Hand-over note after the visit to a hire company for rehabilitation equipment

They need a continuous passive motion machine for the knee: it lies on the bed and slowly bends and straightens a patient's leg after surgery. The company owns its machines, sends them to wards and homes, and repairs them in its own workshop. It complains of long repairs and of nurses needing tools to fit a patient.

What they ask for:
- Knee travel from 10° over-extension to 123° of bend, at every leg-length setting. A full cycle within 45 s at the fastest setting.
- Patients up to 135 kg, and a stiff knee resisting with 25 N m. The foot may push 150 N on the sole.
- Length adjustment of at least 110 mm at the thigh and 130 mm at the lower leg. Foot tilt of at least 30° and foot rotation of at least 15°, each way. One person, no tools.
- The leg must not sink if power fails. Patient and nurse each need a stop within reach.
- Either leg, up to 8 hours a day. Spilt drinks and daily wiping with disinfectant.
- Put away with the leg nearly straight and lengths at mid-setting: within 1,100 x 450 x 500 mm, loose cables aside. At most 13.5 kg.
- Mains 100 to 240 V, 120 W. Homes may have no reliable earth, so medical class II insulation.

Volume is 600 a year. To meet their price we must build it for about €1,400.

We are a medium-sized medical equipment maker with machining, sheet-metal, welding and assembly shops, and regular suppliers for plastics, rubber, castings, profiles, finishing, textiles, electronics and standard drive parts.

---

**What the leg asks of the machine**

A 135 kg patient's leg weighs about 20 kg. The body carries part of it, so I take 14 kg, or 137 N, on the frame. A 25 N m stiff knee comes on top. The full cycle is 266° in 45 s, about 6°/s or 1 rpm at the knee: very slow, with a high torque.

**Moving the knee without a motor at the knee**

1. *One linear drive in the base.* A gearmotor on the knee hinge would need about 3,000:1 from a 3,000 rpm motor. It would also put its weight on the moving frame and drive one side only. Instead a carriage runs along a central track and pushes a U-shaped yoke that is rigid with both calf rails. Two struts run from low hip pivots to lugs under the rails. Carriage, calf frame and struts form a slider-crank.

2. *A steered thigh.* The struts meet the calf frame 105 mm from the knee, so they cannot serve as thigh supports. Separate thigh plates hang from the knee hinges, and a 132 mm link from each strut steers them.

3. *Travel.* The carriage has 654 mm between its switches. At the hip end the knee reaches 125.6° with the longest thigh, and 123.1° at the tightest setting, about 30 mm short of the middle. At the foot end the longest thigh still reaches 11° over-extension.

**A drive that holds when the power fails**

4. *Trapezoidal screw.* A ball screw wastes less power but runs back under the leg, so it needs a brake. To save cost I use neither. A Tr12x2 screw has a lead angle of about 3.3° against a friction angle of about 6°, so it locks itself. Its greased bronze nut floats in the carriage.

5. *Motor beside the track.* A 60 W, 0.19 N m motor coupled directly would give about 215 N. Through a 14:40 belt it gives 0.19 x 40/14 x 2π/0.002 x 0.36 x 0.95 = 580 N. I rate it at 550 N. Speed is 3,000 x 14/40 x 2 mm = 2,100 mm a minute, or 35 mm/s. Folding the motor back also shortens the base.

6. *Thrust bearing at the foot end.* The load peaks near the straight leg, when the nut stands close to this bearing. The compressed length of screw is then short. A 608 floats at the hip end.

7. *Extruded track.* The upper chamber guides four 19 mm acetal rollers with 0.4 mm play. The keel below houses the screw and has drain holes. Two rubber lips close the slot and part round a 4 mm stainless blade.

**A frame that fits many legs**

8. *Telescopic tubes.* Struts are 22 x 1.5 over 18 x 2 mm, and calf rails 25 x 2 over 20 x 2 mm, all 6061-T6. Acetal liners and sliders carry the sliding. The overload cut allows 820 N at the carriage, so a strut sees up to 450 N. At its upper bend that acts on a 41 mm lever: 18,500 N mm / 464 mm³ = 40 MPa. This bend is welded, so 6061 yields there at about 110 MPa; its fatigue life is still to be worked out.

9. *Sprung pins in place of clamps.* Clamps can slip and need judging. A 5 mm pin drops into holes at 10 mm pitch, giving 130 mm at the thigh and 150 mm at the calf. Bearing on the outer strut's 1.5 mm wall is 450 / (5 x 1.5) = 60 MPa. The knob parks when lifted and turned, which frees both hands.

10. *Ankle and heel.* Each knob lifts two 3 mm pins out of an index ring with 20° steps. With the footplate set highest, the 150 N sole load acts 125 mm from the ankle: 18.8 N m over two locks, or 9,400 / 27 = 348 N a pin and 49 MPa in shear.

11. *Hip feet.* In deep bend a short thigh carries the knee past the hip pivots. Rubber saddles under the side tubes move the tipping edge about 110 mm toward the patient.

**Keeping the knee within its limits**

12. The controller reverses on motor current, at 25 N m beyond the leg's weight. A two-channel magnetic sensor at the right knee gives the angle. Its second channel drops the stop relay at 11.5° over-extension without the controller. Steel pins in the knee drums stop the thigh plates at -15°.

13. Stop keys on the panel and handset share one normally closed loop. The relay cuts the motor and shorts it through a resistor.

**Making it at 600 a year**

- Covers, tubs, knee shells, sole and handset: injection moulded. The repeated bosses and openings repay the tools. The base shells are PC-ABS V0, because they enclose the supply and wiring. The openings for track and mains inlet lean 3.5° so that steel can shut on steel.
- Junctions and strut collars: gravity die-cast A356. Milling them from solid would waste most of the metal, and pressure-die tools are hard to repay here.
- Plates and links: laser-cut. Knee pins, liners, sliders and the index pins' collars: turned. The yoke: bent tube.
- Base frame: sawn tubes and laser-cut plates, welded and powder coated.
- Cradles: moulded TPU, which wipes clean.
- Foot support: steel, so that the handset's magnets hold.
- Bought: motor, screw and nut, bearings, belt, switches, class II 24 V 5 A supply, C18 inlet, displays, knee sensor and fasteners.

**Cables that move with the leg**

The knee sensor's cord loops round the lug pivot, is clipped under the right strut, and has a coil where the strut telescopes. The handset cable is coiled too. Both plug into the base. Fixed leads to the hip end run in the track's outer grooves.

**Assembly and workshop access**

1. Weld the base frame; fit hip switch, feet, track and lips.
2. Slide in the carriage with blade, yoke, screw and nut.
3. Add motor plate, motor, pulleys and belt.
4. Fit the tubs with electrics, then hip block and cover.
5. Hang the struts, bond the calf rails to the yoke, and pin them together.
6. Add knees, thigh frame, links, cradles and straps.
7. Slide in the foot unit, dock the handset, set the sensor and its trip, and test.

For repair, run the carriage out of the cover toward the hip and undo six screws from below. The cover then lifts off motor, belt, supply and main board, because its slot is open at the hip end.

**Check against the brief**

| Target | Verdict |
|---|---|
| -10° to 123° at every length | Over-extension met: -11.4° at the longest thigh. Bend to be tested: 123.1° at the tightest setting leaves only about 1 mm of carriage before the hip switch opens. Add up the tolerances, and set the switch deeper if they need more |
| Cycle within 45 s | Met: at most 2 x 654 / 35 = 37 s, plus reversing |
| 135 kg patient with 25 N m | To be tested: an estimated 540 N at 0° is only 2% under the rating; 730 N at -10° exceeds it and relies on the 800 N short-time peak, with 9% to spare. Both assume 36% screw efficiency; if it measures below about 33%, the motor must grow |
| 150 N on the sole | To be tested; pins at 49 MPa |
| Thigh 110 mm, lower leg 130 mm | Met: 130 and 150 mm |
| Foot tilt 30°, rotation 15° | Met: 40° and 20° |
| One person, no tools | Met: every lock parks |
| Leg held without power | Met by the screw; run-on after a stop, estimated at 1.5 mm, to be tested |
| Stops for patient and nurse | Met: handset and panel |
| Either leg | Met: symmetrical supports |
| 8 hours a day | To be tested: nut wear and motor heat |
| Spills and disinfectant | To be tested with the company's own disinfectants: PC-ABS and acrylic can craze, and the fabric straps soak |
| 1,100 x 450 x 500 mm | Met: about 970 x 390 x 440 mm |
| 13.5 kg | Met: 12 kg |
| 100 to 240 V, 120 W | Voltage met by the supply. Mains power not yet met: 3.3 A x 24 V = 79 W at the motor's rating, but up to 4.7 x 24 = 113 W at the current cut, before electronics and supply losses. At a usual supply efficiency of 90% that passes 120 W, so the motor must run slower there |
| Class II insulation | Supply and inlet chosen for it; whole machine to be tested |
| 600 a year | Processes chosen for it |
| €1,400 | Not costed, which must be done before release; served by the brakeless screw, single motor and gravity castings |

Weak spots still open:
- There is no load cell or slip clutch. If the controller fails, the current cut alone could let an estimated 70 N m reach the knee up to 97°. Beyond that it could be 115 N m bending and 140 N m straightening. That can injure a freshly operated knee. Before any machine goes to a patient it needs a closer limit, still missing here, that works without the controller. It must trip only above the controller's 25 N m, or a stiff knee would stop the machine, and tests must show that it stays below what surgeons allow such a knee.
- The weld between strut eye and heel needs a load test, as do most of the frame's load cases.
- The guarding round pulley, pinion and belt needs trying with a test finger.
- If the drive dies with the carriage under the cover, the yoke blocks the cover's way up. That lengthens a repair, the company's very complaint, and stays open: the cover needs an opening for winding the screw by hand, which isn't in the model yet.

design.py (build123d, millimetres) builds the pieces and their assembly, and ends with product, the parts list, where each made piece names the folder of its shop programs. Its other words: bodies: what moves as one, the first standing still; joins: how the copies of a body hold; joints: a tree, each at 0 in the pose drawn; stops: copies that meet at the end of a range; loops: pins that close a linkage; couples: gears, screws, belts and cables; followers: pushed along until they touch; springs: their two ends; cables: drawn only; order: each copy with the way it comes from, and how far; show: about six seconds of the product at work; bends: pressed aside as the other moves; carries: the load of its use; yearly: how many are made in a year; spec: the ratings, loads, sizes and flows of such a product; drives: what moves each axis; tools: tool points with their payload; unit: two parts of one bought reducer or screw. Part 1 of 4:

FILE: design.py
"""Knee continuous passive motion machine. X runs across, Y from the foot end to the hip, Z up."""

import functools
import math
from collections import namedtuple

from build123d import *


SIDES = (-1, 1)
RAIL_X = 135
DRAFT, PRESS, BOND, LEAD_IN = 1.5, 0.02, 0.2, 0.5
# Mouldings: the lean of an opening's edge, where steel shuts on steel; the rounds inside, between walls and at a boss's root
SHUT_OFF, INSIDE_R, ROOT_R = 3.5, 1.5, 1.2

# Base frame: two side tubes welded to a hip plate and a bulkhead
HIP_Y, HIP_Z = 15, 25
TUBE_X, TUBE_D, TUBE_WALL, TUBE_END = 97, 22, 2, -604
HIP_FOOT_Y, HIP_FOOT = -8, (26, 20)
STUB_END = 122.5
FRAME_PLATE, HIP_PLATE_Y, BULKHEAD_Y = 8, -116, -592
FRAME_SCREW_X = 46

# Shells: a cover and a hip block, each on a tub, parted on the tubes' centre line
WALL, FLOOR_Z, TOP_Z = 3, 4, 68
BED_Z = FLOOR_Z + WALL
COVER_START, COVER_END = -550, -941
BLOCK_START, BLOCK_END = -100, -176
COVER_PLAN = [(112, COVER_START, 12), (135, -576, 16), (135, -914, 12), (74, COVER_END, 30)]
COVER_ROOF = [(80, TOP_Z, 10), (140, 40, 0), (140, 0, 0)]
NOSE_Y, NOSE_SLOPE, NOSE_R = -913, 15, 40
BLOCK_PLAN = [(114, BLOCK_START, 9), (114, BLOCK_END, 9)]
BLOCK_ROOF = [(43, TOP_Z, 6), (119, 38, 0), (119, 0, 0)]
COVER_SCREWS = [(s * 117, y) for s in SIDES for y in (-620, -756, -892)]
BLOCK_SCREWS = [(s * 70, -150) for s in SIDES]
FEET = [(s * x, y) for s in SIDES for x, y in ((86, HIP_PLATE_Y - FRAME_PLATE / 2), (86, BULKHEAD_Y - FRAME_PLATE / 2), (90, -905))]
SLOT_HALF, SLOT_START, SLOT_END, LIP_FLANGE = 15, -106, -857, 18
PANEL_W, PANEL_L, PANEL_T, PANEL_BEVEL = 154, 76, 2, 1.4
FOIL_T, FOIL_L, FOIL_MARGIN = 0.1, 48, 2
PANEL_Y = SLOT_END - PANEL_L / 2
PANEL_KEYS = [(k * 18, -897) for k in (-1, 0, 1)]
PANEL_START_KEY = (49, -881)
DIGITS, DIGITS_SIZE = (5, -877), (37.6, 19, 8)
MODE_LAMPS, LAMP_D = [(-60, -875 - 7.5 * k) for k in range(4)], 4
KEY_D, START_KEY_D, KEY_GAP, KEY_HIGH, KEY_ROOM = 11, 14, 3, 8, 2.7
KEY_WEB_T, KEY_WEB_L, DISH_D, START_DISH_D, DISH_DEPTH = 0.5, 1.7, 16, 18, 0.5

# Track and drive
TRACK_START, TRACK_END = HIP_PLATE_Y - FRAME_PLATE, -863
TRACK_HALF, TRACK_TOP, KEEL_HALF, KEEL_Z = 31.5, 62, 29, 13
SHELF_Z, CEILING_Z, CHAMBER_HALF, MOUTH_HALF = 39.5, 58.9, 29, 9
TRACK_PORTS = [(s * 24.5, z) for s in SIDES for z in (17.5, 33)]
TRACK_PINS, TRACK_PIN_D, TRACK_PIN_L = [(s * 20.6, 36.6) for s in SIDES], 3, 10
PIN_SEAT_D, PIN_SLOT_TRAVEL = TRACK_PIN_D + 2 * PRESS, 0.6
DRAINS, DRAIN_D = (-200, -360, -520), 6
SCREW_Z, SCREW_D, SCREW_LEAD, JOURNAL_D = 29, 12, 2, 8
PIVOT_Z = 49
CARRIAGE_W, CARRIAGE_L, CARRIAGE_MID, CARRIAGE_LOW, CARRIAGE_HIGH = 32, 64, 16, -32, 7
NUT_W, NUT_L, NUT_R, NUT_TOP = 24, 28, 4.2, -10.5
NUT_POCKET = (NUT_W + 0.4, NUT_L + 0.2)
FORK_GAP, FORK_FLOOR = 6.2, -8.5
ROLLER_D, ROLLER_W, ROLLER_Y, AXLE_D, AXLE_L = 19, 12.4, (-10, 42), 6, 24
MOTOR_PLATE, MOTOR_PLATE_FEET, THRUST_W, THRUST_PROUD = 15, (-15, 35), 11, 0.2
MOTOR_AT, MOTOR_D, MOTOR_L, MOTOR_PILOT, MOTOR_PCD = (60, 35), 52, 105, 25, 40
BELT_SET = 0.5
PULLEY_TEETH, PINION_TEETH, BELT_PITCH, BELT_W, BELT_T = 40, 14, 3, 9, 1.3
BELT_Y = TRACK_END - MOTOR_PLATE - 6
RETAINER_SIZE, RETAINER_T, RETAINER_HOLES = (34, 25), 3, (26, 17)
SWITCH_AT, BUFFER_AT, BUFFER_H = (-8, PIVOT_Z), (9, PIVOT_Z), 7
LEAD_CLIP_AT, LEAD_CLIP_EYE = (-24, PIVOT_Z - 7), (7, 2.4)
# A limit switch opens 3.5 before the carriage meets the buffer, which stands 3 proud of the switch's body
SWITCH_L, SWITCH_OUT, PLUNGER_OUT, PLUNGER_TRAVEL, SWITCH_PRESS = 23, 4, 8, 7.5, 1.5
TRACK_CABLE, FRAME_CABLE_X, GROMMET_D = (25, 25.2), 62, 14

# Electrics
BOARD_T = 1.6
SUPPLY_AT, SUPPLY_Z, SUPPLY_SIZE, SUPPLY_HOLES = (-72, -760), 11, (62, 104, 40), (44.4, 95.2)
INLET_X, INLET_W, INLET_H = -41, 47, 27.5
SOCKET_X, SOCKET_D, SOCKET_L = -FRAME_CABLE_X, 12, 14
MAIN_AT, MAIN_Z, MAIN_SIZE, MAIN_HOLES = (72, -666), 15, (72, 116), (64, 108)
MAIN_PLUGS = {"supply": (-22, -44), "motor": (16.5, -25), "encoder": (20, -48), "foot limit": (-31, -32), "hip limit": (-16, 46), "knee": (14, 46), "panel": (32, 4), "handset": (-29, 30)}
SOUNDER, TRIMMER, TRIMMER_HOLE_D = (-1, 50.5), (-27, 43), 5
PANEL_BOARD_AT, PANEL_BOARD_SIZE, PANEL_BOARD_HOLES = (0, -888), (136, 48), (128, 38)
PANEL_PLUG = (42, -18)
VENTS = [(MOTOR_AT[0], -770 - 12 * k) for k in range(6)]

# Struts: each runs from the hip pivot by a heel, two telescopic tubes and a head to the calf's lug
HEEL_L, HEEL_ANGLE, HEAD_L, HEAD_ANGLE = 35, 50, 69, 47
STRUT_SPAN, THIGH_RANGE = 300, (-70, 60)
STRUT_OD, STRUT_WALL, STRUT_IN_OD, STRUT_IN_L = 22, 1.5, 18, 208
STRUT_LOCK, STRUT_MOUTH, COLLAR_D, COLLAR_L, LINK_ON_STRUT = 184, 202, 29, 36, 134
EYE_D, EYE_L, HIP_SHOULDER = 25, 22.8, 25
INDEX_D, INDEX_PITCH, GUIDE_W = 5.2, 10, 4.3
LINER_L, SLIDER_L, SLIDER_SPIGOT, SLIDER_STEP = 8, 8, 10, 3.5
FORK_DEPTH = 20
CORD_D, CLIP_W, CLIP_WALL, HEAD_CLIP, OUTER_CLIPS, INNER_CLIP = 2.5, 8, 1.5, -30, (20, 104), -20

# Thigh frame and its links
PLATE_T, THIGH_W, THIGH_L, LINK_ON_THIGH, THIGH_STRAP = 5, 45, 224, 184, 190
THIGH_EAR = 28
LINK_SPAN, LINK_W, LINK_ELBOW, LINK_X = 132, 29, (106, -37), 24
LINK_SHOULDER, LINK_THREAD, SPACER_SPIGOT = 8, 9, 10
BOW_AT, BOW_TILT, BOW_DEPTH, BOW_W, BOW_T, BOW_SCREWS = 203, 25, 106, 32, 5, (-10, 8)
KNEE_ANGLE, KNEE_RANGE = 9, (-10, 123)
KNEE_D, KNEE_HALF, KNEE_GAP, NECK_D, NECK_END, NECK_EDGE, NECK_SCREWS = 54, 19, 2.8, 31, 75, 1.5, (50, 66)
KNEE_STOPS, KNEE_STOP_R, KNEE_STOP_D, KNEE_STOP_L, KNEE_STOP_PLAY = (-15, 130), 18, 8, 30, 0.2
SENSOR_COVER_H = 16

# Calf frame, measured from the knee
CALF_OD, CALF_IN_OD, CALF_WALL, CALF_START = 25, 20, 2, 41
LUG, LUG_R = (100, 32), 11
SLEEVE_TOP, SLEEVE_HALF, SLEEVE_END = 19, 15, 238
CALF_STRAPS, CALF_BUCKLE_X = (100, 210), -6
CALF_LOCK, CALF_MOUTH, JUNCTION_D = 285, 320, 31
YOKE_ROOT, YOKE_ANGLE, YOKE_DEPTH, YOKE_D, YOKE_WALL, YOKE_R = 257, 35, 232, 22, 3, 60
YOKE_START, YOKE_MOUTH, YOKE_SCREW, SOCKET_OD = 41, 72, 60, 29
STACK_L, STACK_W, STACK_SCREW_X = 70, 22, 24
BLOCK_FACE, PAD_T, BLADE_PLATE_T = YOKE_DEPTH + 20, 4, 5
STACK_WASHER = 3
BLADE_T, BLADE_PIVOT, TENON_W = 4, (311, 14), 14
ANKLE, CALF_RANGE, CALF_IN_L = 378, (-30, 120), 240
TICK_W, TICK_DEPTH = 1, 0.3

# Length locks: a sprung pin in a barrel, from the outer tube's face outward
BARREL_D, BARREL_L, BARREL_RECESS, BARREL_EDGE_R, BARREL_BLEND = 26.5, 30.5, 12.5, 1.2, 2
LOCK_TIP, LOCK_LIFT, LOCK_BUSH = 5.5, 5, 5
LOCK_THREAD, LOCK_PITCH, LOCK_HEX, LOCK_HEAD = 12, 1, 13, 3
LOCK_PARK, NIB_W, NIB_R = 4.3, 3.4, 12.5
SMALL_KNOB_D, LARGE_KNOB_D, KNOB_T, KNOB_BOSS, FIN_H = 20, 34.5, 3, 6, 12
GUIDE_SEAT = 4.5

# Ankle hubs and heel lock
HUB_D, HUB_L, HUB_INNER, HUB_RECESS, HUB_SOCKET, HUB_SEAM = 44, 44, 116, 9, 7, 21
RING_T, RING_PLAY, RING_PIN_R, RING_STOP_R, RING_STEP = 8.7, 0.3, 13.5, 18.5, 20
STOP_D, STOP_TIP = 4, 5
ANKLE_RANGE, FOOT_RANGE, FOOT_SLOT, HEEL_TURN = 40, 20, 135, 90
TURN_TIP, TURN_LIFT, TURN_PARK, SPRING_ROOM = 4.2, 5, 4.6, 12
BRIDGE_T, BRIDGE_W, KNOB_PLAY, KNOB_SPIGOT_D, NOTCH_W, NOTCH_R = 3, 6.6, 0.2, 5, 4, 18.7
BRACKET_T, BRACKET_W, BRACKET_BACK, BRACKET_R, HEEL_DROP = 5, 40, 71, 20, 14
HEEL_LOCK_L, HEEL_BARREL_D = 20, 39

# Footplate, measured from the heel lock's axis
CARRIER_T, CARRIER_HALF, CARRIER_TOP, CARRIER_SLOT = 8, 19, 44, (10, 29, 38)
SUPPORT_T = 4
SUPPORT_PLAN = [(42, 206, 10), (42, 120, 200), (34, -2, 5), (20, -2, 2), (20, 20, 12)]
SUPPORT_SCREWS, SOLE_SCREWS, CUP_SCREWS = ([(s * 28, y) for s in SIDES for y in rows] for rows in ((90, 186), (8,), (-30,)))
FOOTPLATE_T, FOOTPLATE_WALL, SOLE_T, CHANNEL_HALF, CHANNEL_DEPTH, FOOT_EDGE_R = 11, 2.5, 3, 18.5, 7.5, 1.5
FOOT_STRAP, FOOT_BUCKLE_X, FOOT_BUCKLE_Z = 84, 56, 3.5
FOOT_PLAN = [(51, 218, 6), (74, 201, 6), (74, FOOT_STRAP + 26, 3.5), (FOOT_BUCKLE_X, FOOT_STRAP + 26, 1), (FOOT_BUCKLE_X, FOOT_STRAP - 26, 1), (74, FOOT_STRAP - 26, 3.5), (72, 0, 60), (40, -55, 45)]
HEEL_CUP_R, HEEL_CUP_L, HEEL_CUP_EDGE = 50, 62, (-14, -40)

# Cradles, straps and buckles
CRADLE_R, CRADLE_T, CRADLE_ARC, CRADLE_SLOT, CRADLE_EDGE_R = 108, 4, 46, (78, 95), 2
CALF_CRADLE, CALF_CRADLE_DEPTH = (72, 262), 75
THIGH_CRADLE, THIGH_CRADLE_DEPTH = (150, 236), 60
STRAP_W, STRAP_T = 38, 1.5
BUCKLE_W, BUCKLE_GAP, BUCKLE_FLOOR, BUCKLE_Y, BUCKLE_HIGH, BUCKLE_SCREW_X, BUCKLE_NOTCH = 48, 39.4, 3, (-5, 22), 15, 12, (-1.5, 2, 9)
CAM_AT, CAM_R, LEVER_W = (12, 9.7), 4.5, 39
CAM_WEDGE, CAM_TEETH, CAM_TOOTH_H = 17, range(3, 46, 14), 0.6
CAM_WIRE, CAM_COIL_R, CAM_COIL_PITCH, CAM_TURNS, CAM_LEGS = 0.5, 2.1, 0.55, 13.75, (4.5, 3.2)
TIP_W, TIP_L, TIP_T, TIP_POCKET = 44, 30, 6.5, 12

# Handset, about its own middle
HANDSET_AT = 144
HANDSET_PLAN = [(0, 79, 200), (39, 75, 17), (38, -56, 22), (17, -76, 32)]
HANDSET_SEAM, HANDSET_T, HANDSET_WALL = 11, 25, 2.2
LENS_PLAN = [(29.5, 69, 3.5), (29.5, -43, 2), (13, -43, 3), (9, -57, 9)]
LENS_T, LENS_SUNK, LENS_BEVEL, SCREEN, SCREEN_Y = 2, 1.5, 1.2, (50, 69), 20
SCREEN_T, SCREEN_PAD, SCREEN_PAD_X, SCREEN_PLUG = 3.7, (10, 65, 4), 18, (0, 2)
HANDSET_KEYS, HANDSET_START_KEY = [(k * 17.4, -27) for k in (-1, 0, 1)], (0, -45)
HANDSET_BOARD_SIZE, HANDSET_BOARD_Y, HANDSET_PLUG = (58, 124), 3, (0, -56)
HANDSET_SCREWS = [(s * x, y) for s in SIDES for x, y in ((23, 60), (22, -52))]
HANDSET_MAGNETS, MAGNET_D = [(0, 35), (0, -25)], 20
DOCK_STUDS, STUD_POCKET = [(s * 9, 54) for s in SIDES], (7.6, 4.4)
RELIEF_D, RELIEF_L = 10, 26


def sin(angle):
    return math.sin(math.radians(angle))


def cos(angle):
    return math.cos(math.radians(angle))


def tan(angle):
    return math.tan(math.radians(angle))


def polar(radius, angle):
    return radius * cos(angle), radius * sin(angle)


def both(half):
    """A whole outline, anticlockwise, from its right half listed from top to bottom."""
    return [(-x, y, r) for x, y, r in half] + [p for p in half[::-1] if p[0]]


def grid(at, pitch):
    return [(at[0] + s * pitch[0] / 2, at[1] + t * pitch[1] / 2) for s in SIDES for t in SIDES]


# The linkage in the side plane, as complex numbers y + z j; a tilt lifts a link's foot end
def tilted(point, tilt):
    return point * complex(cos(tilt), -sin(tilt))


def heading(point):
    return math.degrees(math.atan2(point.imag, point.real))


HEEL = tilted(-HEEL_L, HEEL_ANGLE)
STRUT_BEND = HEEL - STRUT_SPAN
STRUT_TOP = STRUT_BEND + tilted(-HEAD_L, HEAD_ANGLE)
CALF_PIVOT = -YOKE_ROOT + tilted(complex(-BLADE_PIVOT[0], -BLADE_PIVOT[1]), -YOKE_ANGLE)
CALF_LUG = complex(-LUG[0], -LUG[1])
Pose = namedtuple("Pose", "carriage calf strut thigh knee lug link_foot link_top")


def linkage(strut_tilt):
    """Slider-crank of strut and calf frame, then the four-bar that steers the thigh."""
    hip, coupler = complex(HIP_Y, HIP_Z), CALF_LUG - CALF_PIVOT
    lug = hip + tilted(STRUT_TOP, strut_tilt)
    calf_tilt = heading(coupler) - math.degrees(math.asin((lug.imag - PIVOT_Z) / abs(coupler)))
    knee = lug - tilted(CALF_LUG, calf_tilt)
    link_foot = hip + tilted(STRUT_BEND + LINK_ON_STRUT, strut_tilt)
    gap = abs(link_foot - knee)
    spread = math.degrees(math.acos((gap**2 + LINK_ON_THIGH**2 - LINK_SPAN**2) / (2 * gap * LINK_ON_THIGH)))
    thigh_tilt = -heading(link_foot - knee) - spread
    return Pose((lug - tilted(coupler, calf_tilt)).real, calf_tilt, strut_tilt, thigh_tilt, knee, lug, link_foot, knee + tilted(LINK_ON_THIGH, thigh_tilt))


def bent_to(knee_angle):
    low, high = 0, 100
    for _ in range(40):
        pose = linkage((low + high) / 2)
        low, high = (low, pose.strut) if pose.thigh - pose.calf > knee_angle else (pose.strut, high)
    return pose


POSE, FLEXED = bent_to(KNEE_ANGLE), bent_to(KNEE_RANGE[1])

# Places that follow from the sizes
PIVOT_SHOULDER, HEEL_SHOULDER = (round(plate + RING_T + RING_PLAY) for plate in (BRACKET_T, CARRIER_T))
BRACKET_HALF = HUB_INNER - RING_PLAY - RING_T
CARRIER_FACE = BRACKET_BACK - BRACKET_T - RING_PLAY - RING_T
PANEL_BOARD_TOP = TOP_Z - WALL - KEY_GAP
LENS_FLOOR = HANDSET_T - LENS_SUNK - LENS_T
HANDSET_BOARD_TOP = LENS_FLOOR + LENS_T - KEY_HIGH
RETAINER_SCREWS = grid((0, SCREW_Z), RETAINER_HOLES)
FLOOR_SCREWS = [*[(s * FRAME_SCREW_X, y - FRAME_PLATE / 2) for y in (HIP_PLATE_Y, BULKHEAD_Y) for s in SIDES], *[(x, TRACK_END - MOTOR_PLATE / 2) for x in MOTOR_PLATE_FEET]]
MOTOR_SCREWS = [(MOTOR_AT[0] + x, MOTOR_AT[1] + z) for x, z in (polar(MOTOR_PCD / 2, a) for a in range(45, 360, 90))]
PULLEY_D, PINION_D = (round(teeth * BELT_PITCH / math.pi - 0.76, 1) for teeth in (PULLEY_TEETH, PINION_TEETH))


# ---------------------------------------------------------------- Sketch and feature helpers
Corner = namedtuple("Corner", "entry middle exit radius turn")


def corners(points, closed=True):
    """Where the round of each corner (x, y, radius) begins, peaks and ends."""
    spots, out = [Vector(p[0], p[1]) for p in points], []
    for k, (spot, point) in enumerate(zip(spots, points)):
        if not closed and k in (0, len(spots) - 1):
            out.append(Corner(spot, spot, spot, 0, 0))
            continue
        come, go = (spot - spots[k - 1]).normalized(), (spots[(k + 1) % len(spots)] - spot).normalized()
        turn = math.degrees(math.atan2(come.cross(go).Z, come.dot(go)))
        radius = point[2] if len(point) > 2 else 0
        back = radius * tan(abs(turn) / 2)
        middle = spot + (go - come).normalized() * radius * (1 / cos(turn / 2) - 1) if back else spot
        out.append(Corner(spot - come * back, middle, spot + go * back, radius, turn))
    return out


def outline(points):
    """The face inside a ring of corners (x, y) or (x, y, radius)."""
    ring, edges = corners(points), []
    for before, corner in zip(ring[-1:] + ring, ring):
        if (corner.entry - before.exit).length > 1e-5:
            edges.append(Edge.make_line(before.exit, corner.entry))
        if (corner.exit - corner.entry).length > 1e-5:
            edges.append(Edge.make_three_point_arc(corner.entry, corner.middle, corner.exit))
    face = Face(Wire(edges))
    return face if face.normal_at().Z > 0 else -face


def shifted(points, by, closed=True):
    """The same corners moved to the left of their way: inward, on an anticlockwise ring."""
    spots, out = [Vector(p[0], p[1]) for p in points], []
    for k, (spot, corner) in enumerate(zip(spots, corners(points, closed))):
        way = spot - spots[k - 1] if k or closed else spots[1] - spot
        moved = spot + way.normalized().rotate(Axis.Z, 90 + corner.turn / 2) * by / cos(corner.turn / 2)
        out.append((moved.X, moved.Y, max(corner.radius - by * math.copysign(1, corner.turn), 0) if corner.radius else 0))
    return out


def band(path, thickness):
    """The section of a strip that follows a path."""
    return outline(shifted(path, -thickness / 2, False) + shifted(path, thickness / 2, False)[::-1])


def oblong(width, length, radius, at=(0, 0)):
    return [(at[0] + s * width / 2, at[1] + t * length / 2, radius) for s, t in ((-1, 1), (-1, -1), (1, -1), (1, 1))]


def hull(first, first_r, second, second_r):
    """The face that two circles and their outer tangents enclose."""
    a, b = Vector(*first), Vector(*second)
    way = (b - a).normalized()
    lean = math.degrees(math.acos((first_r - second_r) / (b - a).length))
    left, right = way.rotate(Axis.Z, lean), way.rotate(Axis.Z, -lean)
    return Face(Wire([
        Edge.make_line(a + right * first_r, b + right * second_r),
        Edge.make_three_point_arc(b + right * second_r, b + way * second_r, b + left * second_r),
        Edge.make_line(b + left * second_r, a + left * first_r),
        Edge.make_three_point_arc(a + left * first_r, a - way * first_r, a + right * first_r)]))


def rod(at, along, d, length, draft=0, mode=Mode.ADD):
    """A round boss or hole from a point; with draft it narrows toward its far end."""
    plane, end = Plane(at, z_dir=along), d / 2 - length * tan(draft)
    add(Solid.make_cone(d / 2, end, length, plane) if draft else Solid.make_cylinder(d / 2, length, plane), mode=mode)


def cored(at, along, d, length, draft=0):
    rod(at, along, d, length, draft, Mode.SUBTRACT)


def round_root(radius=ROOT_R):
    """Rounds the corner in which what was added last meets its wall."""
    fillet(edges(Select.NEW), radius)


def spun(profile, mode=Mode.ADD):
    """Revolves corners (radius, z) about Z."""
    revolve(Plane.XZ * outline(profile), Axis.Z, mode=mode)


def mitre(at, normal):
    """Cuts away what lies on the normal's side of a plane."""
    split(bisect_by=Plane(at, z_dir=normal), keep=Keep.BOTTOM)


UP, DOWN, RIGHT, LEFT, HIPWARD, FOOTWARD = (0, 0, 1), (0, 0, -1), (1, 0, 0), (-1, 0, 0), (0, 1, 0), (0, -1, 0)
PITCH = {2.5: 0.45, 3: 0.5, 4: 0.7, 5: 0.8, 6: 1, 8: 1.25}
Bore = namedtuple("Bore", "at along d depth tap tap_depth pitch sink reamed", defaults=(0, 0, 0, 0, False))


def tapped(at, along, size, depth, pitch=None):
    pitch = pitch or PITCH[size]
    return Bore(at, along, round(size - pitch, 1), depth + 2.5 * pitch, size, depth, pitch)


def reamed(at, along, d, depth, lead_in=LEAD_IN):
    return Bore(at, along, d, depth, sink=round(d + 2 * lead_in, 1) if lead_in else 0, reamed=True)


def far_mouth(bore, thickness):
    """The lead-in at the other end of a through hole."""
    return bore._replace(at=tuple(Vector(bore.at) + Vector(bore.along) * thickness), along=tuple(-v for v in bore.along), depth=1)


def sunk(at, along, size, depth):
    """Clearance and countersink for an ISO 10642 screw."""
    return Bore(at, along, round(size * 1.1, 1), depth, sink=round(size * 2.24, 2))


def point_length(d):
    """Twist drills leave a point; the large holes are sunk flat."""
    return d / 2 / tan(59) if d < 20 else 0


def drilled(bores):
    """Drills holes to their full depth, with the drill's point beyond; threads stand at the major diameter."""
    for bore in bores:
        r = bore.d / 2
        wall = [(bore.tap / 2, 0), (bore.tap / 2, bore.tap_depth), (r, bore.tap_depth)] if bore.tap else [(bore.sink / 2, 0), (r, bore.sink / 2 - r)] if bore.sink else [(r, 0)]
        section = Plane.XZ * outline([(0, 0), *wall, (r, bore.depth), (0, bore.depth + point_length(bore.d))])
        add(Plane(bore.at, z_dir=bore.along) * Solid.revolve(section, 360, Axis.Z), mode=Mode.SUBTRACT)


def ring_profile(bore, outside, length, edge=0.3, start=0):
    r, big, end = bore / 2, outside / 2, start + length
    return [(r + edge, start), (big - edge, start), (big, start + edge), (big, end - edge), (big - edge, end), (r + edge, end), (r, end - edge), (r, start + edge)]


def make_turned(profile):
    with BuildPart() as part:
        spun(profile)
    return part.part


# ---------------------------------------------------------------- Base frame
def make_side_tube():
    with BuildPart() as part:
        with BuildSketch(Plane.XZ.offset(-TUBE_D)):
            Circle(TUBE_D / 2)
            Circle(TUBE_D / 2 - TUBE_WALL, mode=Mode.SUBTRACT)
        extrude(amount=TUBE_D + HIP_Y - TUBE_END)
        mitre((0, 0, 0), (1, 1, 0))
    return part.part


HIP_STUB_BORES = [tapped((STUB_END - TUBE_X, 0, 0), LEFT, 8, 15)]


def make_hip_stub():
    with BuildPart() as part:
        rod((-TUBE_D, 0, 0), RIGHT, TUBE_D, TUBE_D + STUB_END - TUBE_X)
        mitre((0, 0, 0), (-1, -1, 0))
        drilled(HIP_STUB_BORES)
    return part.part


def frame_screw_bores():
    return [tapped((s * FRAME_SCREW_X, BED_Z, FRAME_PLATE / 2), HIPWARD, 4, 9) for s in SIDES]


def frame_plate_face(half, cable_sides):
    """A cross plate, seen from the foot end, with a saddle for each side tube."""
    with BuildSketch() as sketch:
        add(outline(both(half)))
        with Locations(*[(s * TUBE_X, HIP_Z) for s in SIDES]):
            Circle(TUBE_D / 2 + 0.1, mode=Mode.SUBTRACT)
        with Locations(*[(s * FRAME_CABLE_X, HIP_Z) for s in cable_sides]):
            Circle(GROMMET_D / 2, mode=Mode.SUBTRACT)
    return sketch.sketch


def hip_plate_face():
    return frame_plate_face([(42, 56, 10), (TUBE_X, 40, 1), (TUBE_X, BED_Z, 1)], SIDES)


HIP_PLATE_BORES = [
    reamed((0, SCREW_Z, FRAME_PLATE), DOWN, 22, FRAME_PLATE + 1),  # seat of the 608 bearing, which floats
    tapped((*SWITCH_AT, FRAME_PLATE), DOWN, 8, FRAME_PLATE + 2, 1),
    *[Bore((*port, FRAME_PLATE), DOWN, 4.5, FRAME_PLATE + 1) for port in TRACK_PORTS],
    *frame_screw_bores()]
HIP_PIN_BORE = reamed((*TRACK_PINS[0], FRAME_PLATE), DOWN, PIN_SEAT_D, FRAME_PLATE + 1)


def pin_slot(beyond=0):
    with BuildSketch() as sketch:
        with Locations(TRACK_PINS[1]):
            SlotCenterToCenter(PIN_SLOT_TRAVEL, PIN_SEAT_D + 2 * beyond)
    return sketch.sketch


def make_hip_plate():
    """One of the track's dowels stands in a reamed hole, the other in a slot that points at it and takes up the error in their pitch."""
    with BuildPart() as part:
        extrude(hip_plate_face(), FRAME_PLATE)
        drilled([*HIP_PLATE_BORES, HIP_PIN_BORE])
        extrude(pin_slot(), FRAME_PLATE, mode=Mode.SUBTRACT)
        extrude(-(Plane.XY.offset(FRAME_PLATE) * pin_slot(LEAD_IN).face()), LEAD_IN, taper=45, mode=Mode.SUBTRACT)
    return part.part


def bulkhead_face():
    keel = KEEL_HALF + 0.3
    return frame_plate_face([(keel, KEEL_Z - 0.2, 0), (keel, SHELF_Z - 4, 0), (TRACK_HALF + 1, SHELF_Z - 4, 0), (TRACK_HALF + 1, 44, 2), (TUBE_X, 44, 2), (TUBE_X, BED_Z, 1)], [-1])


def make_bulkhead():
    with BuildPart() as part:
        extrude(bulkhead_face(), FRAME_PLATE)
        drilled(frame_screw_bores())
    return part.part


# ---------------------------------------------------------------- Cover, hip block and their tubs
def nose_section(inset=0):
    """The cover from the side, in (y, z): its roof falls toward the foot end."""
    end = COVER_END - 10
    return Plane.YZ * outline(shifted([(0, 0, 0), (0, TOP_Z, 0), (NOSE_Y, TOP_Z, NOSE_R), (end, TOP_Z - (NOSE_Y - end) * tan(NOSE_SLOPE), 0), (end, 0, 0)], inset))


@functools.cache
def hood_body(name, inset=0):
    """The outside of the cover or the hip block above the seam, or the room that lies inset within it."""
    plan, roof = (COVER_PLAN, COVER_ROOF) if name == "cover" else (BLOCK_PLAN, BLOCK_ROOF)
    with BuildPart() as body:
        extrude(Plane.XY.offset(HIP_Z) * outline(shifted(both(plan), inset)), TOP_Z - HIP_Z + 2, taper=DRAFT)
        extrude(Plane.XZ * outline(shifted(both(roof), inset)), -COVER_END + 10, mode=Mode.INTERSECT)
        extrude(nose_section(inset), 2 * RAIL_X, both=True, mode=Mode.INTERSECT)
        sides = [edge for face in body.faces() if abs(face.normal_at().Z) < 0.2 for edge in face.edges()]
        fillet([edge for face in body.faces() if face.normal_at().Z > 0.5 for edge in face.edges() if edge in sides], max(WALL + 0.5 - inset, INSIDE_R))
    return body.part


@functools.cache
def tub_body(name, inset=0):
    plan = COVER_PLAN if name == "cover" else BLOCK_PLAN
    with BuildPart() as body:
        extrude(-(Plane.XY.offset(HIP_Z) * outline(shifted(both(plan), inset))), HIP_Z - FLOOR_Z - inset, taper=DRAFT)
        fillet(body.faces().sort_by(Axis.Z)[0].edges(), 7 - inset)
    return body.part


def leaning(half, closed_z, open_z):
    """The right edge of an opening, from its closed end toward the parting."""
    return [(half, closed_z, 0), (half + abs(open_z - closed_z) * tan(SHUT_OFF), open_z, 0)]


def wall_openings(name, upper):
    """What passes through the end walls, as solids that open to the seam."""
    y = COVER_START if name == "cover" else BLOCK_END
    if upper:
        track = [*leaning(LIP_FLANGE + 0.2, TOP_Z - WALL, TRACK_TOP + 0.4), *leaning(TRACK_HALF + 0.4, TRACK_TOP + 0.4, HIP_Z - 1)]
    else:
        track = leaning(KEEL_HALF + 0.4, KEEL_Z - 0.4, HIP_Z + 1)[::-1]
    with BuildPart() as openings:
        extrude(Plane.XZ.offset(-y) * outline(both(track)), 8, both=True)
        for wall_y in [y] if name == "cover" else [BLOCK_START, BLOCK_END]:
            for s in SIDES:
                rod((s * TUBE_X, wall_y + 10, HIP_Z), FOOTWARD, TUBE_D + 0.6, 20)
        socket_x, socket_y = (SOCKET_X, COVER_START) if name == "cover" else (FRAME_CABLE_X, BLOCK_START)
        rod((socket_x, socket_y + 8, HIP_Z), FOOTWARD, SOCKET_D + 0.2, 16)
        if name == "cover":
            inlet = both([*leaning(INLET_W / 2 + 0.1, INLET_H / 2, 0), (INLET_W / 2 + 0.1, -INLET_H / 2, 0)])
            extrude(Plane.XZ.offset(-COVER_END) * Pos(INLET_X, HIP_Z) * outline(inlet), 8, both=True)
    return openings.part


def hood_slot(name):
    start, end = (COVER_START + 5, SLOT_END) if name == "cover" else (SLOT_START, BLOCK_END - 5)
    with BuildPart() as slot:
        extrude(Plane.XY.offset(TRACK_TOP) * outline(oblong(2 * SLOT_HALF, start - end, 0, (0, (start + end) / 2))), TOP_Z - TRACK_TOP, taper=DRAFT)
    return slot.part


def hood_features(name, screws):
    """Hollows a hood, and gives it its screw bosses, its slot and the openings in its end walls."""
    add(hood_body(name))
    add(hood_body(name, WALL), mode=Mode.SUBTRACT)
    for x, y in screws:
        with BuildPart(mode=Mode.PRIVATE) as boss:
            rod((x, y, HIP_Z), UP, 7.4, TOP_Z - HIP_Z, -0.6)
            add(hood_body(name, WALL / 2), mode=Mode.INTERSECT)
        add(boss.part)
        round_root()
        cored((x, y, HIP_Z), UP, 2.9, boss.part.bounding_box().max.Z - HIP_Z - 2 * WALL + 1, 0.55)
    add(wall_openings(name, True), mode=Mode.SUBTRACT)
    add(hood_slot(name), mode=Mode.SUBTRACT)


def key_holes(keys, start_key):
    with Locations(*keys):
        Circle(KEY_D / 2 + 0.3)
    with Locations(start_key):
        Circle(START_KEY_D / 2 + 0.3)


def key_dishes(keys, start_key):
    """Over a shallow dish round each key the foil lies free and unglued, and follows the key without much stretch."""
    return [*[(at, DISH_D) for at in keys], (start_key, START_DISH_D)]


def panel_windows():
    with BuildSketch() as sketch:
        key_holes(PANEL_KEYS, PANEL_START_KEY)
        add(outline(oblong(DIGITS_SIZE[0] + 0.6, DIGITS_SIZE[1] + 0.6, 0.5, DIGITS)))
        with Locations(*MODE_LAMPS):
            Circle(LAMP_D / 2)
    return sketch.sketch


def make_cover():
    with BuildPart() as part:
        hood_features("cover", COVER_SCREWS)
        extrude(Plane.XY.offset(TOP_Z) * panel_windows(), -WALL, mode=Mode.SUBTRACT)
        for spot in grid(PANEL_BOARD_AT, PANEL_BOARD_HOLES):
            rod((*spot, PANEL_BOARD_TOP), UP, 5, KEY_GAP + 0.5, -DRAFT)
            round_root()
            cored((*spot, PANEL_BOARD_TOP), UP, 1.7, KEY_GAP + WALL)
    return part.part


def make_hip_block():
    with BuildPart() as part:
        hood_features("block", BLOCK_SCREWS)
    return part.part


def tub_features(name, screws, plate_y):
    """Hollows a tub, and gives it the pillars under the hood's bosses and the holes for its cross plate."""
    add(tub_body(name))
    add(tub_body(name, WALL), mode=Mode.SUBTRACT)
    for spot in screws:
        rod((*spot, BED_Z - 1), UP, 13.4, HIP_Z - BED_Z + 1, DRAFT)
        round_root(INSIDE_R)
        cored((*spot, FLOOR_Z), UP, 8.6, HIP_Z - FLOOR_Z - WALL, DRAFT)
        cored((*spot, HIP_Z), DOWN, 3.9, WALL)
    for s in SIDES:
        cored((s * FRAME_SCREW_X, plate_y - FRAME_PLATE / 2, FLOOR_Z), UP, 4.5, WALL)
    add(wall_openings(name, False), mode=Mode.SUBTRACT)


def make_cover_tub():
    with BuildPart() as part:
        tub_features("cover", COVER_SCREWS, BULKHEAD_Y)
        for spot in grid(MAIN_AT, MAIN_HOLES):
            rod((*spot, MAIN_Z), DOWN, 6.4, MAIN_Z - BED_Z + 0.5, -DRAFT)
            round_root()
            cored((*spot, MAIN_Z), DOWN, 2.3, 9, 0.55)
        for spot in grid(SUPPLY_AT, SUPPLY_HOLES):  # the supply stands clear of spills
            rod((*spot, BED_Z - 1), UP, 12, SUPPLY_Z - BED_Z + 1, DRAFT)
            round_root()
            cored((*spot, FLOOR_Z), UP, 7.2, SUPPLY_Z - FLOOR_Z - WALL, DRAFT)
            cored((*spot, SUPPLY_Z), DOWN, 3.4, WALL)
        with BuildSketch(Plane.XY.offset(FLOOR_Z)):
            with Locations(*FLOOR_SCREWS[4:]):
                SlotOverall(6.5, 4.5, 90)
            with Locations(*VENTS):
                SlotOverall(40, 3)
            with Locations(Vector(MAIN_AT) + Vector(SOUNDER)):
                with GridLocations(0, 6, 1, 3):
                    SlotOverall(16, 3)
            with Locations(Vector(MAIN_AT) + Vector(TRIMMER)):  # the knee's limit is set through it
                Circle(TRIMMER_HOLE_D / 2)
        extrude(amount=WALL, mode=Mode.SUBTRACT)
    return part.part


def make_hip_tub():
    with BuildPart() as part:
        tub_features("block", BLOCK_SCREWS, HIP_PLATE_Y)
    return part.part


def make_panel():
    """A bevelled bezel that follows the cover's nose."""
    with BuildPart() as part:
        extrude(Plane.XY.offset(HIP_Z) * outline(oblong(PANEL_W, PANEL_L, 4, (0, PANEL_Y))), TOP_Z)
        extrude(nose_section(-PANEL_T), PANEL_W, both=True, mode=Mode.INTERSECT)
        sides = [edge for face in part.faces() if abs(face.normal_at().Z) < 0.2 for edge in face.edges()]
        chamfer([edge for face in part.faces() if face.normal_at().Z > 0.5 for edge in face.edges() if edge in sides], PANEL_BEVEL)
        extrude(nose_section(), PANEL_W, both=True, mode=Mode.SUBTRACT)
        extrude(Plane.XY.offset(TOP_Z) * panel_windows(), PANEL_T, mode=Mode.SUBTRACT)
        for at, d in key_dishes(PANEL_KEYS, PANEL_START_KEY):
            cored((*at, TOP_Z + PANEL_T), DOWN, d, DISH_DEPTH)
    return part.part


def panel_foil_face():
    return outline(oblong(PANEL_W - 2 * FOIL_MARGIN, FOIL_L, 2, (0, SLOT_END - FOIL_MARGIN - FOIL_L / 2)))


def make_panel_foil():
    """One unbroken film over keys, digits and lamps, to be wiped clean; the keys are pressed through it."""
    with BuildPart() as part:
        extrude(panel_foil_face(), FOIL_T)
    return part.part


def make_key(d=KEY_D):
    """A silicone key: its skirt stands on the board round a tact switch 2.5 high, and it hangs on a long, thin web. It travels 0.3 to 0.4, for which switch, web and foil ask 3 to 5 N."""
    r, web, skirt = d / 2, KEY_ROOM - KEY_WEB_T, d / 2 + KEY_WEB_L
    with BuildPart() as part:
        spun([(skirt + 0.05, 0), (skirt + 0.8, 0), (skirt + 0.75, KEY_GAP), (skirt, KEY_GAP), (skirt, KEY_ROOM), (r, KEY_ROOM), (r - 0.1, KEY_HIGH, 1), (0, KEY_HIGH),
              (0, KEY_ROOM), (r - 1, KEY_ROOM), (r - 0.5, web), (skirt, web)])
    return part.part


# ---------------------------------------------------------------- Track and drive
def track_section():
    """The chamber above guides the rollers, the keel below houses the screw; the groove outside takes a cable."""
    inner, floor = 17.5, KEEL_Z + 2.5
    half = [(inner, floor), (inner, SHELF_Z), (CHAMBER_HALF, SHELF_Z), (CHAMBER_HALF, CEILING_Z), (MOUTH_HALF, CEILING_Z), (MOUTH_HALF, TRACK_TOP),
            (TRACK_HALF - 2, TRACK_TOP), (TRACK_HALF, TRACK_TOP - 2), (TRACK_HALF, SHELF_Z - 3), (KEEL_HALF, SHELF_Z - 3), (KEEL_HALF, 28.8), (20.5, 28.8),
            (20.5, 21.7), (KEEL_HALF, 21.7), (KEEL_HALF, KEEL_Z + 1), (KEEL_HALF - 1, KEEL_Z)]
    return half + [(-x, z) for x, z in half[::-1]]


TRACK_L, PORT_D = TRACK_START - TRACK_END, 3.3
TRACK_FACES = [(0, UP), (TRACK_L, DOWN)]
TRACK_BORES = [
    *[tapped((*port, z), way, 4, 13) for z, way in TRACK_FACES for port in TRACK_PORTS],
    *[reamed((*at, z), way, TRACK_PIN_D - PRESS, TRACK_PIN_L / 2) for z, way in TRACK_FACES for at in TRACK_PINS],
    *[Bore((0, KEEL_Z, TRACK_START - y), HIPWARD, DRAIN_D, 3.5) for y in DRAINS]]  # the keel drains between the housings


def make_track():
    with BuildPart() as part:
        with BuildSketch():
            add(outline(track_section()))
            with Locations(*TRACK_PORTS):
                Circle(PORT_D / 2, mode=Mode.SUBTRACT)
        extrude(amount=TRACK_L)
        drilled(TRACK_BORES)
    return part.part


# The lip clips over the edge of the track's mouth, and the roofs squeeze its flange; the two leaves meet, and part only round the blade
LIP_SEAL = TOP_Z - WALL + 0.4
LIP_SECTION = [(MOUTH_HALF, CEILING_Z), (12, CEILING_Z), (12, 57.3), (7.4, 57.3), (7.4, 64.6), (0, 70.2), (0, 71.5), (0.9, 71.5), (8, 66.8), (SLOT_HALF - 0.2, 66.8),
               (SLOT_HALF - 0.2, LIP_SEAL), (LIP_FLANGE, LIP_SEAL), (LIP_FLANGE, TRACK_TOP), (MOUTH_HALF, TRACK_TOP)]
LIP_L = SLOT_START - SLOT_END - 0.3


def make_lip():
    with BuildPart() as part:
        extrude(outline(LIP_SECTION), LIP_L)
    return part.part


def motor_plate_face():
    return outline([(-TRACK_HALF, BED_Z, 2), (MOTOR_AT[0] + 24, BED_Z, 4), (MOTOR_AT[0] + 24, 57, 4), (-TRACK_HALF, 59, 2)])


THRUST_SEAT_D, THRUST_SHOULDER_D = 22, 18
MOTOR_PLATE_BORES = [
    tapped((*SWITCH_AT, 0), UP, 8, MOTOR_PLATE + 2, 1),
    *[Bore((*spot, 0), UP, 4.5, MOTOR_PLATE + 1) for spot in TRACK_PORTS],
    *[Bore((*spot, 0), UP, 4 + 2 * BELT_SET, MOTOR_PLATE + 1) for spot in MOTOR_SCREWS],
    *[tapped((*spot, 0), UP, 3, 7) for spot in RETAINER_SCREWS],
    *[reamed((*at, 0), UP, PIN_SEAT_D, TRACK_PIN_L / 2 + 2) for at in TRACK_PINS],
    tapped((*LEAD_CLIP_AT, MOTOR_PLATE), DOWN, 3, 6.5),
    *[tapped((x, BED_Z, MOTOR_PLATE / 2), HIPWARD, 4, 8) for x in MOTOR_PLATE_FEET]]


def make_motor_plate():
    """The motor shifts in its holes to tension the belt."""
    with BuildPart() as part:
        extrude(motor_plate_face(), MOTOR_PLATE)
        cored((0, SCREW_Z, 0), UP, THRUST_SEAT_D, THRUST_W - THRUST_PROUD)
        cored((0, SCREW_Z, 0), UP, THRUST_SEAT_D + 2 * LEAD_IN, LEAD_IN, 45)
        cored((0, SCREW_Z, 0), UP, THRUST_SHOULDER_D, MOTOR_PLATE)
        cored((*MOTOR_AT, 0), UP, MOTOR_PILOT + 2 * BELT_SET, MOTOR_PLATE)
        drilled(MOTOR_PLATE_BORES)
    return part.part


def retainer_face():
    with BuildSketch() as sketch:
        RectangleRounded(*RETAINER_SIZE, 2)
        Circle(THRUST_SHOULDER_D / 2, mode=Mode.SUBTRACT)
        with GridLocations(*RETAINER_HOLES, 2, 2):
            Circle(1.7, mode=Mode.SUBTRACT)
    return sketch.sketch


def make_bearing_retainer():
    """Clamps the thrust bearing's outer ring, which stands proud of its seat."""
    with BuildPart() as part:
        extrude(retainer_face(), RETAINER_T)
    return part.part


AXLE_BORES = [reamed((CARRIAGE_W / 2, y, 0), LEFT, AXLE_D - PRESS, CARRIAGE_W + 1) for y in ROLLER_Y]
CARRIAGE_BORES = [reamed((CARRIAGE_W / 2, 0, 0), LEFT, 8 - PRESS, CARRIAGE_W + 1), *AXLE_BORES, *[far_mouth(bore, CARRIAGE_W) for bore in AXLE_BORES]]
SADDLE_W, SADDLE_TOP = SCREW_D + 2, SCREW_Z - PIVOT_Z + 7


def make_carriage():
    """Sits on the floating nut like a saddle; the blade turns in the fork on top."""
    with BuildPart() as part:
        extrude(Plane.XY.offset(CARRIAGE_LOW) * outline(oblong(CARRIAGE_W, CARRIAGE_L, 2, (0, CARRIAGE_MID))), CARRIAGE_HIGH - CARRIAGE_LOW)
        for width, length, radius, low, high in ((*NUT_POCKET, NUT_R, CARRIAGE_LOW, NUT_TOP), (SADDLE_W, 2 * CARRIAGE_L, 0, CARRIAGE_LOW, SADDLE_TOP), (FORK_GAP, 2 * CARRIAGE_L, 0, FORK_FLOOR, CARRIAGE_HIGH)):
            extrude(Plane.XY.offset(low) * outline(oblong(width, length, radius, (0, CARRIAGE_MID))), high - low, mode=Mode.SUBTRACT)
        drilled(CARRIAGE_BORES)
    return part.part


ROLLER = ring_profile(AXLE_D + 0.1, ROLLER_D, ROLLER_W, 0.5)


def make_roller():
    return make_turned(ROLLER)


def flat_on(radius, flat, start, length):
    extrude(Plane.XY.offset(start) * outline([(-radius, flat), (radius, flat), (radius, radius + 1), (-radius, radius + 1)]), length, mode=Mode.SUBTRACT)


def make_lead_screw():
    """Along Z from the track's hip end; journals for a 608 with its DIN 6799 clip and a 30/8 bearing, a flat for the pulley, M8 at the end."""
    # Drawn without its thread
    with BuildPart() as part:
        rod((0, 0, 0), DOWN, JOURNAL_D + 0.008, FRAME_PLATE + 2)
        spun([(3, -7.5), (JOURNAL_D, -7.5), (JOURNAL_D, -8.25), (3, -8.25)], Mode.SUBTRACT)
        rod((0, 0, 0), UP, JOURNAL_D, TRACK_L + 43)
        rod((0, 0, -0.5), UP, SCREW_D, TRACK_L + 0.5 - THRUST_PROUD)
        flat_on(JOURNAL_D / 2, 3.3, TRACK_L + THRUST_W + 2, 30)
    return part.part


def make_lead_nut():
    with BuildPart() as part:
        extrude(Plane.XY.offset(NUT_TOP - 0.2) * outline(oblong(NUT_W, NUT_L, NUT_R + 0.3)), -19.5)
        cored((0, NUT_L, SCREW_Z - PIVOT_Z), FOOTWARD, SCREW_D, 2 * NUT_L)
    return part.part


def make_motor():
    """Its face at z = 0, the encoder's cap behind it."""
    with BuildPart() as part:
        spun([(3.1, 2), (MOTOR_PILOT / 2, 2), (MOTOR_PILOT / 2, 0), (MOTOR_D / 2, 0, 1), (MOTOR_D / 2, -MOTOR_L, 2), (19, -MOTOR_L), (19, -MOTOR_L - 16, 2), (0, -MOTOR_L - 16), (0, -MOTOR_L), (3.1, -MOTOR_L),
              (3.1, 10 - MOTOR_L), (17, 10 - MOTOR_L), (17, -12), (3.1, -12)])
        with PolarLocations(MOTOR_PCD / 2, 4, 45):
            Cylinder(2, 16, mode=Mode.SUBTRACT)
    return part.part


def make_motor_shaft():
    with BuildPart() as part:
        rod((0, 0, 2 - MOTOR_L), UP, 6, MOTOR_L + 36)
        rod((0, 0, -14), DOWN, 33, 56)
        rod((0, 0, -70), DOWN, 16, 20)
        flat_on(3, 2.5, 18, 20)
    return part.part


def toothed_pulley(d, teeth, bore, flat, hub_d, hub_start, hub_end):
    """An HTD 3M pulley whose rim starts at z = 0, with a D bore."""
    with BuildPart() as part:
        with BuildSketch():
            Circle(d / 2)
            with PolarLocations(d / 2 - 0.35, teeth):
                Circle(0.85, mode=Mode.SUBTRACT)
        extrude(amount=BELT_W + 2)
        rod((0, 0, hub_start), UP, hub_d, hub_end - hub_start)
        with BuildSketch(Plane.XY.offset(-20)):
            Circle(bore / 2)
            add(outline([(-bore, flat), (bore, flat), (bore, bore), (-bore, bore)]), mode=Mode.SUBTRACT)
        extrude(amount=40, mode=Mode.SUBTRACT)
    return part.part

def make_pulley():
    start = BELT_Y + 1 - (TRACK_END + THRUST_PROUD - THRUST_W)
    with BuildPart() as part:
        add(toothed_pulley(PULLEY_D, PULLEY_TEETH, JOURNAL_D, 3.3, 12.5, start, 1))
        cored((0, 0, start), UP, JOURNAL_D, 2)
    return part.part


PINION_SCREW = BELT_W + 5.5


def make_pinion():
    with BuildPart() as part:
        add(toothed_pulley(PINION_D, PINION_TEETH, 6, 2.5, 9, 1, 2))
        for start, end in ((-0.8, 0.2), (BELT_W + 1.8, BELT_W + 9)):
            with BuildSketch(Plane.XY.offset(start)):
                Circle(8.5)
                Circle(3, mode=Mode.SUBTRACT)
            extrude(amount=end - start)
        cored((0, 0, PINION_SCREW), HIPWARD, 3, 9)
    return part.part


def make_belt():
    # Drawn without its teeth
    with BuildPart() as part:
        extrude(hull((0, SCREW_Z), PULLEY_D / 2 + BELT_T, MOTOR_AT, PINION_D / 2 + BELT_T), BELT_W)
        extrude(hull((0, SCREW_Z), PULLEY_D / 2, MOTOR_AT, PINION_D / 2), BELT_W, mode=Mode.SUBTRACT)
    return part.part


def make_limit_switch():
    return make_turned([(0, 0), (4, 0), (4, SWITCH_L), (1.55, SWITCH_L), (1.55, SWITCH_L - 4 - PLUNGER_TRAVEL), (0, SWITCH_L - 4 - PLUNGER_TRAVEL)])


def make_plunger():
    return make_turned([(0, SWITCH_L - 4), (1.5, SWITCH_L - 4), (1.5, SWITCH_L + PLUNGER_OUT, 1.2), (0, SWITCH_L + PLUNGER_OUT)])


# ---------------------------------------------------------------- Electrics
def make_supply():
    with BuildPart() as part:
        extrude(outline(oblong(*SUPPLY_SIZE[:2], 2)), SUPPLY_SIZE[2])
        for spot in grid((0, 0), SUPPLY_HOLES):
            cored((*spot, 0), UP, 3, 6)
        for s in SIDES:
            with Locations((0, s * (SUPPLY_SIZE[1] / 2 + 3), 14)):
                Box(20, 6, 10)
    return part.part


def make_inlet():
    """IEC 60320 C18 inlet with switch and fuses; the wall lies between its flange and its ribs."""
    with BuildPart() as part:
        extrude(outline(oblong(INLET_W, INLET_H - 0.2, 1)), -30)
        extrude(outline(oblong(INLET_W + 4, INLET_H + 4, 2)), 2)
        extrude(Plane.XY.offset(-WALL - 0.5) * outline(oblong(INLET_W + 4, INLET_H - 6, 1)), -2)
        extrude(Plane.XY.offset(2) * outline([(-20, -8), (4, -8), (4, 3), (-1, 8), (-15, 8), (-20, 3)]), -16, mode=Mode.SUBTRACT)
        for x in (-15, -1):
            with Locations((x, -2, -8)):
                Box(2, 4, 13)
        with Locations((13, 0, 2)):
            Box(10, 18, 4)
    return part.part


def make_socket():
    r = SOCKET_D / 2
    return make_turned([(4, 2), (r + 2, 2), (r + 2, 0), (r, 0), (r, -WALL - 0.3), (r + 2.5, -WALL - 0.3), (r + 2.5, -WALL - 3), (r, -WALL - 3), (r, -SOCKET_L), (0, -SOCKET_L), (0, -10), (4, -10), (4, -8), (4.4, -7.6), (4.4, -6), (4, -6)])


def make_plug():
    return make_turned([(0, -10), (3.9, -10), (3.9, -7.9), (4.3, -7.2), (4.3, -6.1), (3.9, -6.1), (3.9, 2), (6, 2), (6, 14), (3.5, 22), (0, 22)])


def make_board(size, holes, hole_d, at=(0, 0)):
    with BuildPart() as part:
        with BuildSketch():
            add(outline(oblong(*size, 3, at)))
            with Locations(*holes):
                Circle(hole_d / 2, mode=Mode.SUBTRACT)
        extrude(amount=BOARD_T)
    return part.part


def make_main_board():
    return make_board(MAIN_SIZE, grid((0, 0), MAIN_HOLES), 3.2)


def make_panel_board():
    return make_board(PANEL_BOARD_SIZE, grid((0, 0), PANEL_BOARD_HOLES), 2.4)


def make_handset_board():
    return make_board(HANDSET_BOARD_SIZE, HANDSET_SCREWS, 2.4, (0, HANDSET_BOARD_Y))


def make_block(size):
    with BuildPart() as part:
        extrude(outline(oblong(size[0], size[1], 0.5)), size[2])
    return part.part


# ---------------------------------------------------------------- Struts; along -Y, each from its hip end
def tube_along(outside, wall, start, end):
    with BuildSketch(Plane.XZ.offset(start)) as section:
        Circle(outside / 2)
        Circle(outside / 2 - wall, mode=Mode.SUBTRACT)
    extrude(section.sketch, end - start)


EYE = ring_profile(12, EYE_D, EYE_L, 0.5, -EYE_L / 2)


def make_strut_eye():
    return make_turned(EYE)


HEEL_START = 6
STRUT_HEEL_BORES = [Bore((-STRUT_IN_OD, 0, 0), RIGHT, EYE_D, 2 * STRUT_IN_OD)]


def make_strut_heel():
    with BuildPart() as part:
        tube_along(STRUT_IN_OD, 2, HEEL_START, HEEL_L + STRUT_IN_OD)
        mitre((0, -HEEL_L, 0), (0, -cos(HEEL_ANGLE / 2), -sin(HEEL_ANGLE / 2)))
        drilled(STRUT_HEEL_BORES)
    return part.part


def index_stations(at, travel):
    return range(at + travel[0], at + travel[1] + 1, INDEX_PITCH)


THIGH_STATIONS = index_stations(STRUT_SPAN - STRUT_LOCK, THIGH_RANGE)
CALF_STATIONS = index_stations(ANKLE - CALF_LOCK, CALF_RANGE)


def index_bores(stations, outside, side):
    return [Bore((side * outside / 2, -y, 0), (-side, 0, 0), INDEX_D, 4) for y in stations]


def slider_seat(outside, length):
    return reamed((0, -length, 0), HIPWARD, outside - SLIDER_STEP, SLIDER_SPIGOT + 2, 0)


def inner_strut_bores(side):
    return [*index_bores(THIGH_STATIONS, STRUT_IN_OD, side), slider_seat(STRUT_IN_OD, STRUT_IN_L)]


def guide_slot(stations, outside, side):
    """Opposite the index holes: the guide screw runs in it, and ends the travel."""
    with BuildSketch(Plane.YZ) as slot:
        SlotCenterPoint((-(stations[0] + stations[-1]) / 2, 0), (-stations[0], 0), GUIDE_W)
    extrude(slot.sketch, outside, dir=(-side, 0, 0), mode=Mode.SUBTRACT)


def make_inner_strut(side):
    with BuildPart() as part:
        tube_along(STRUT_IN_OD, 2, -STRUT_IN_OD, STRUT_IN_L)
        mitre((0, 0, 0), (0, cos(HEEL_ANGLE / 2), -sin(HEEL_ANGLE / 2)))
        guide_slot(THIGH_STATIONS, STRUT_IN_OD, side)
        drilled(inner_strut_bores(side))
    return part.part


OUTER_STRUT_L = STRUT_MOUTH - LINER_L
# Both holes go right through, so that one tube serves both sides; the second clears the tap of the link's boss
OUTER_STRUT_BORES = [Bore((STRUT_OD / 2, y, 0), LEFT, d, STRUT_OD + 1) for y, d in ((STRUT_LOCK, INDEX_D), (LINK_ON_STRUT, 6.2))]


def make_outer_strut():
    """Its origin is the bend to the head."""
    with BuildPart() as part:
        tube_along(STRUT_OD, STRUT_WALL, -OUTER_STRUT_L, STRUT_OD)
        mitre((0, 0, 0), (0, -cos(HEAD_ANGLE / 2), sin(HEAD_ANGLE / 2)))
        drilled(OUTER_STRUT_BORES)
    return part.part


STRUT_HEAD_BORES = [reamed((STRUT_OD / 2, -HEAD_L, 0), LEFT, 8, STRUT_OD + 1, 0)]


def make_strut_head():
    """A fork for the calf's lug."""
    with BuildPart() as part:
        rod((0, STRUT_OD, 0), FOOTWARD, STRUT_OD, STRUT_OD + HEAD_L + LUG_R)
        mitre((0, 0, 0), (0, cos(HEAD_ANGLE / 2), sin(HEAD_ANGLE / 2)))
        extrude(Plane.YZ * hull((-HEAD_L, 0), LUG_R + 0.01, (STRUT_OD, 0), STRUT_OD), STRUT_OD, both=True, mode=Mode.INTERSECT)
        extrude(outline(oblong(FORK_GAP, 2 * FORK_DEPTH, 0, (0, -HEAD_L))), STRUT_OD, both=True, mode=Mode.SUBTRACT)
        drilled(STRUT_HEAD_BORES)
    return part.part


LINK_BOSS_START, LINK_BOSS_END, LINK_BOSS_D = 7, LINK_X - 3.2, 14
LINK_SADDLE, LINK_TAP = Bore((0, LINK_BOSS_D, 0), FOOTWARD, STRUT_OD, 2 * LINK_BOSS_D), tapped((0, 0, LINK_BOSS_END), DOWN, 6, 13)


def make_link_boss():
    with BuildPart() as part:
        rod((0, 0, LINK_BOSS_START), UP, LINK_BOSS_D, LINK_BOSS_END - LINK_BOSS_START)
        drilled([LINK_SADDLE, LINK_TAP])
    return part.part


def liner_profile(outer_od, inner_od):
    return ring_profile(inner_od + 0.3, outer_od + BOND + 0.1, LINER_L, 0.4)


def slider_profile(outer_bore, inner_od):
    head, spigot = outer_bore / 2 - 0.15, (inner_od - SLIDER_STEP) / 2 + 0.05
    return [(4, -SLIDER_SPIGOT), (spigot - 0.5, -SLIDER_SPIGOT), (spigot, 1 - SLIDER_SPIGOT), (spigot, 0), (head, 0), (head, SLIDER_L - 1), (head - 0.5, SLIDER_L), (4, SLIDER_L)]


def make_ringed(profile, radius, grooves):
    """On a pressed face the grooves leave sharp rings, which bite in the seat."""
    with BuildPart() as part:
        spun(profile)
        for z in grooves:
            spun([(radius - RING_CUT, z), (radius + 1, z), (radius + 1, z + 1), (radius - RING_CUT, z + 1)], Mode.SUBTRACT)
    return part.part


RING_CUT, LINER_GROOVES, SLIDER_GROOVES = 0.4, (2, 5), (-7, -4)
STRUT_LINER, CALF_LINER = liner_profile(STRUT_OD, STRUT_IN_OD), liner_profile(CALF_OD, CALF_IN_OD)
STRUT_SLIDER, CALF_SLIDER = slider_profile(STRUT_OD - 2 * STRUT_WALL, STRUT_IN_OD), slider_profile(CALF_OD - 2 * CALF_WALL, CALF_IN_OD)


def make_strut_liner():
    return make_ringed(STRUT_LINER, STRUT_LINER[2][0], LINER_GROOVES)


def make_calf_liner():
    return make_ringed(CALF_LINER, CALF_LINER[2][0], LINER_GROOVES)


def make_strut_slider():
    return make_ringed(STRUT_SLIDER, STRUT_SLIDER[2][0], SLIDER_GROOVES)


def make_calf_slider():
    return make_ringed(CALF_SLIDER, CALF_SLIDER[2][0], SLIDER_GROOVES)
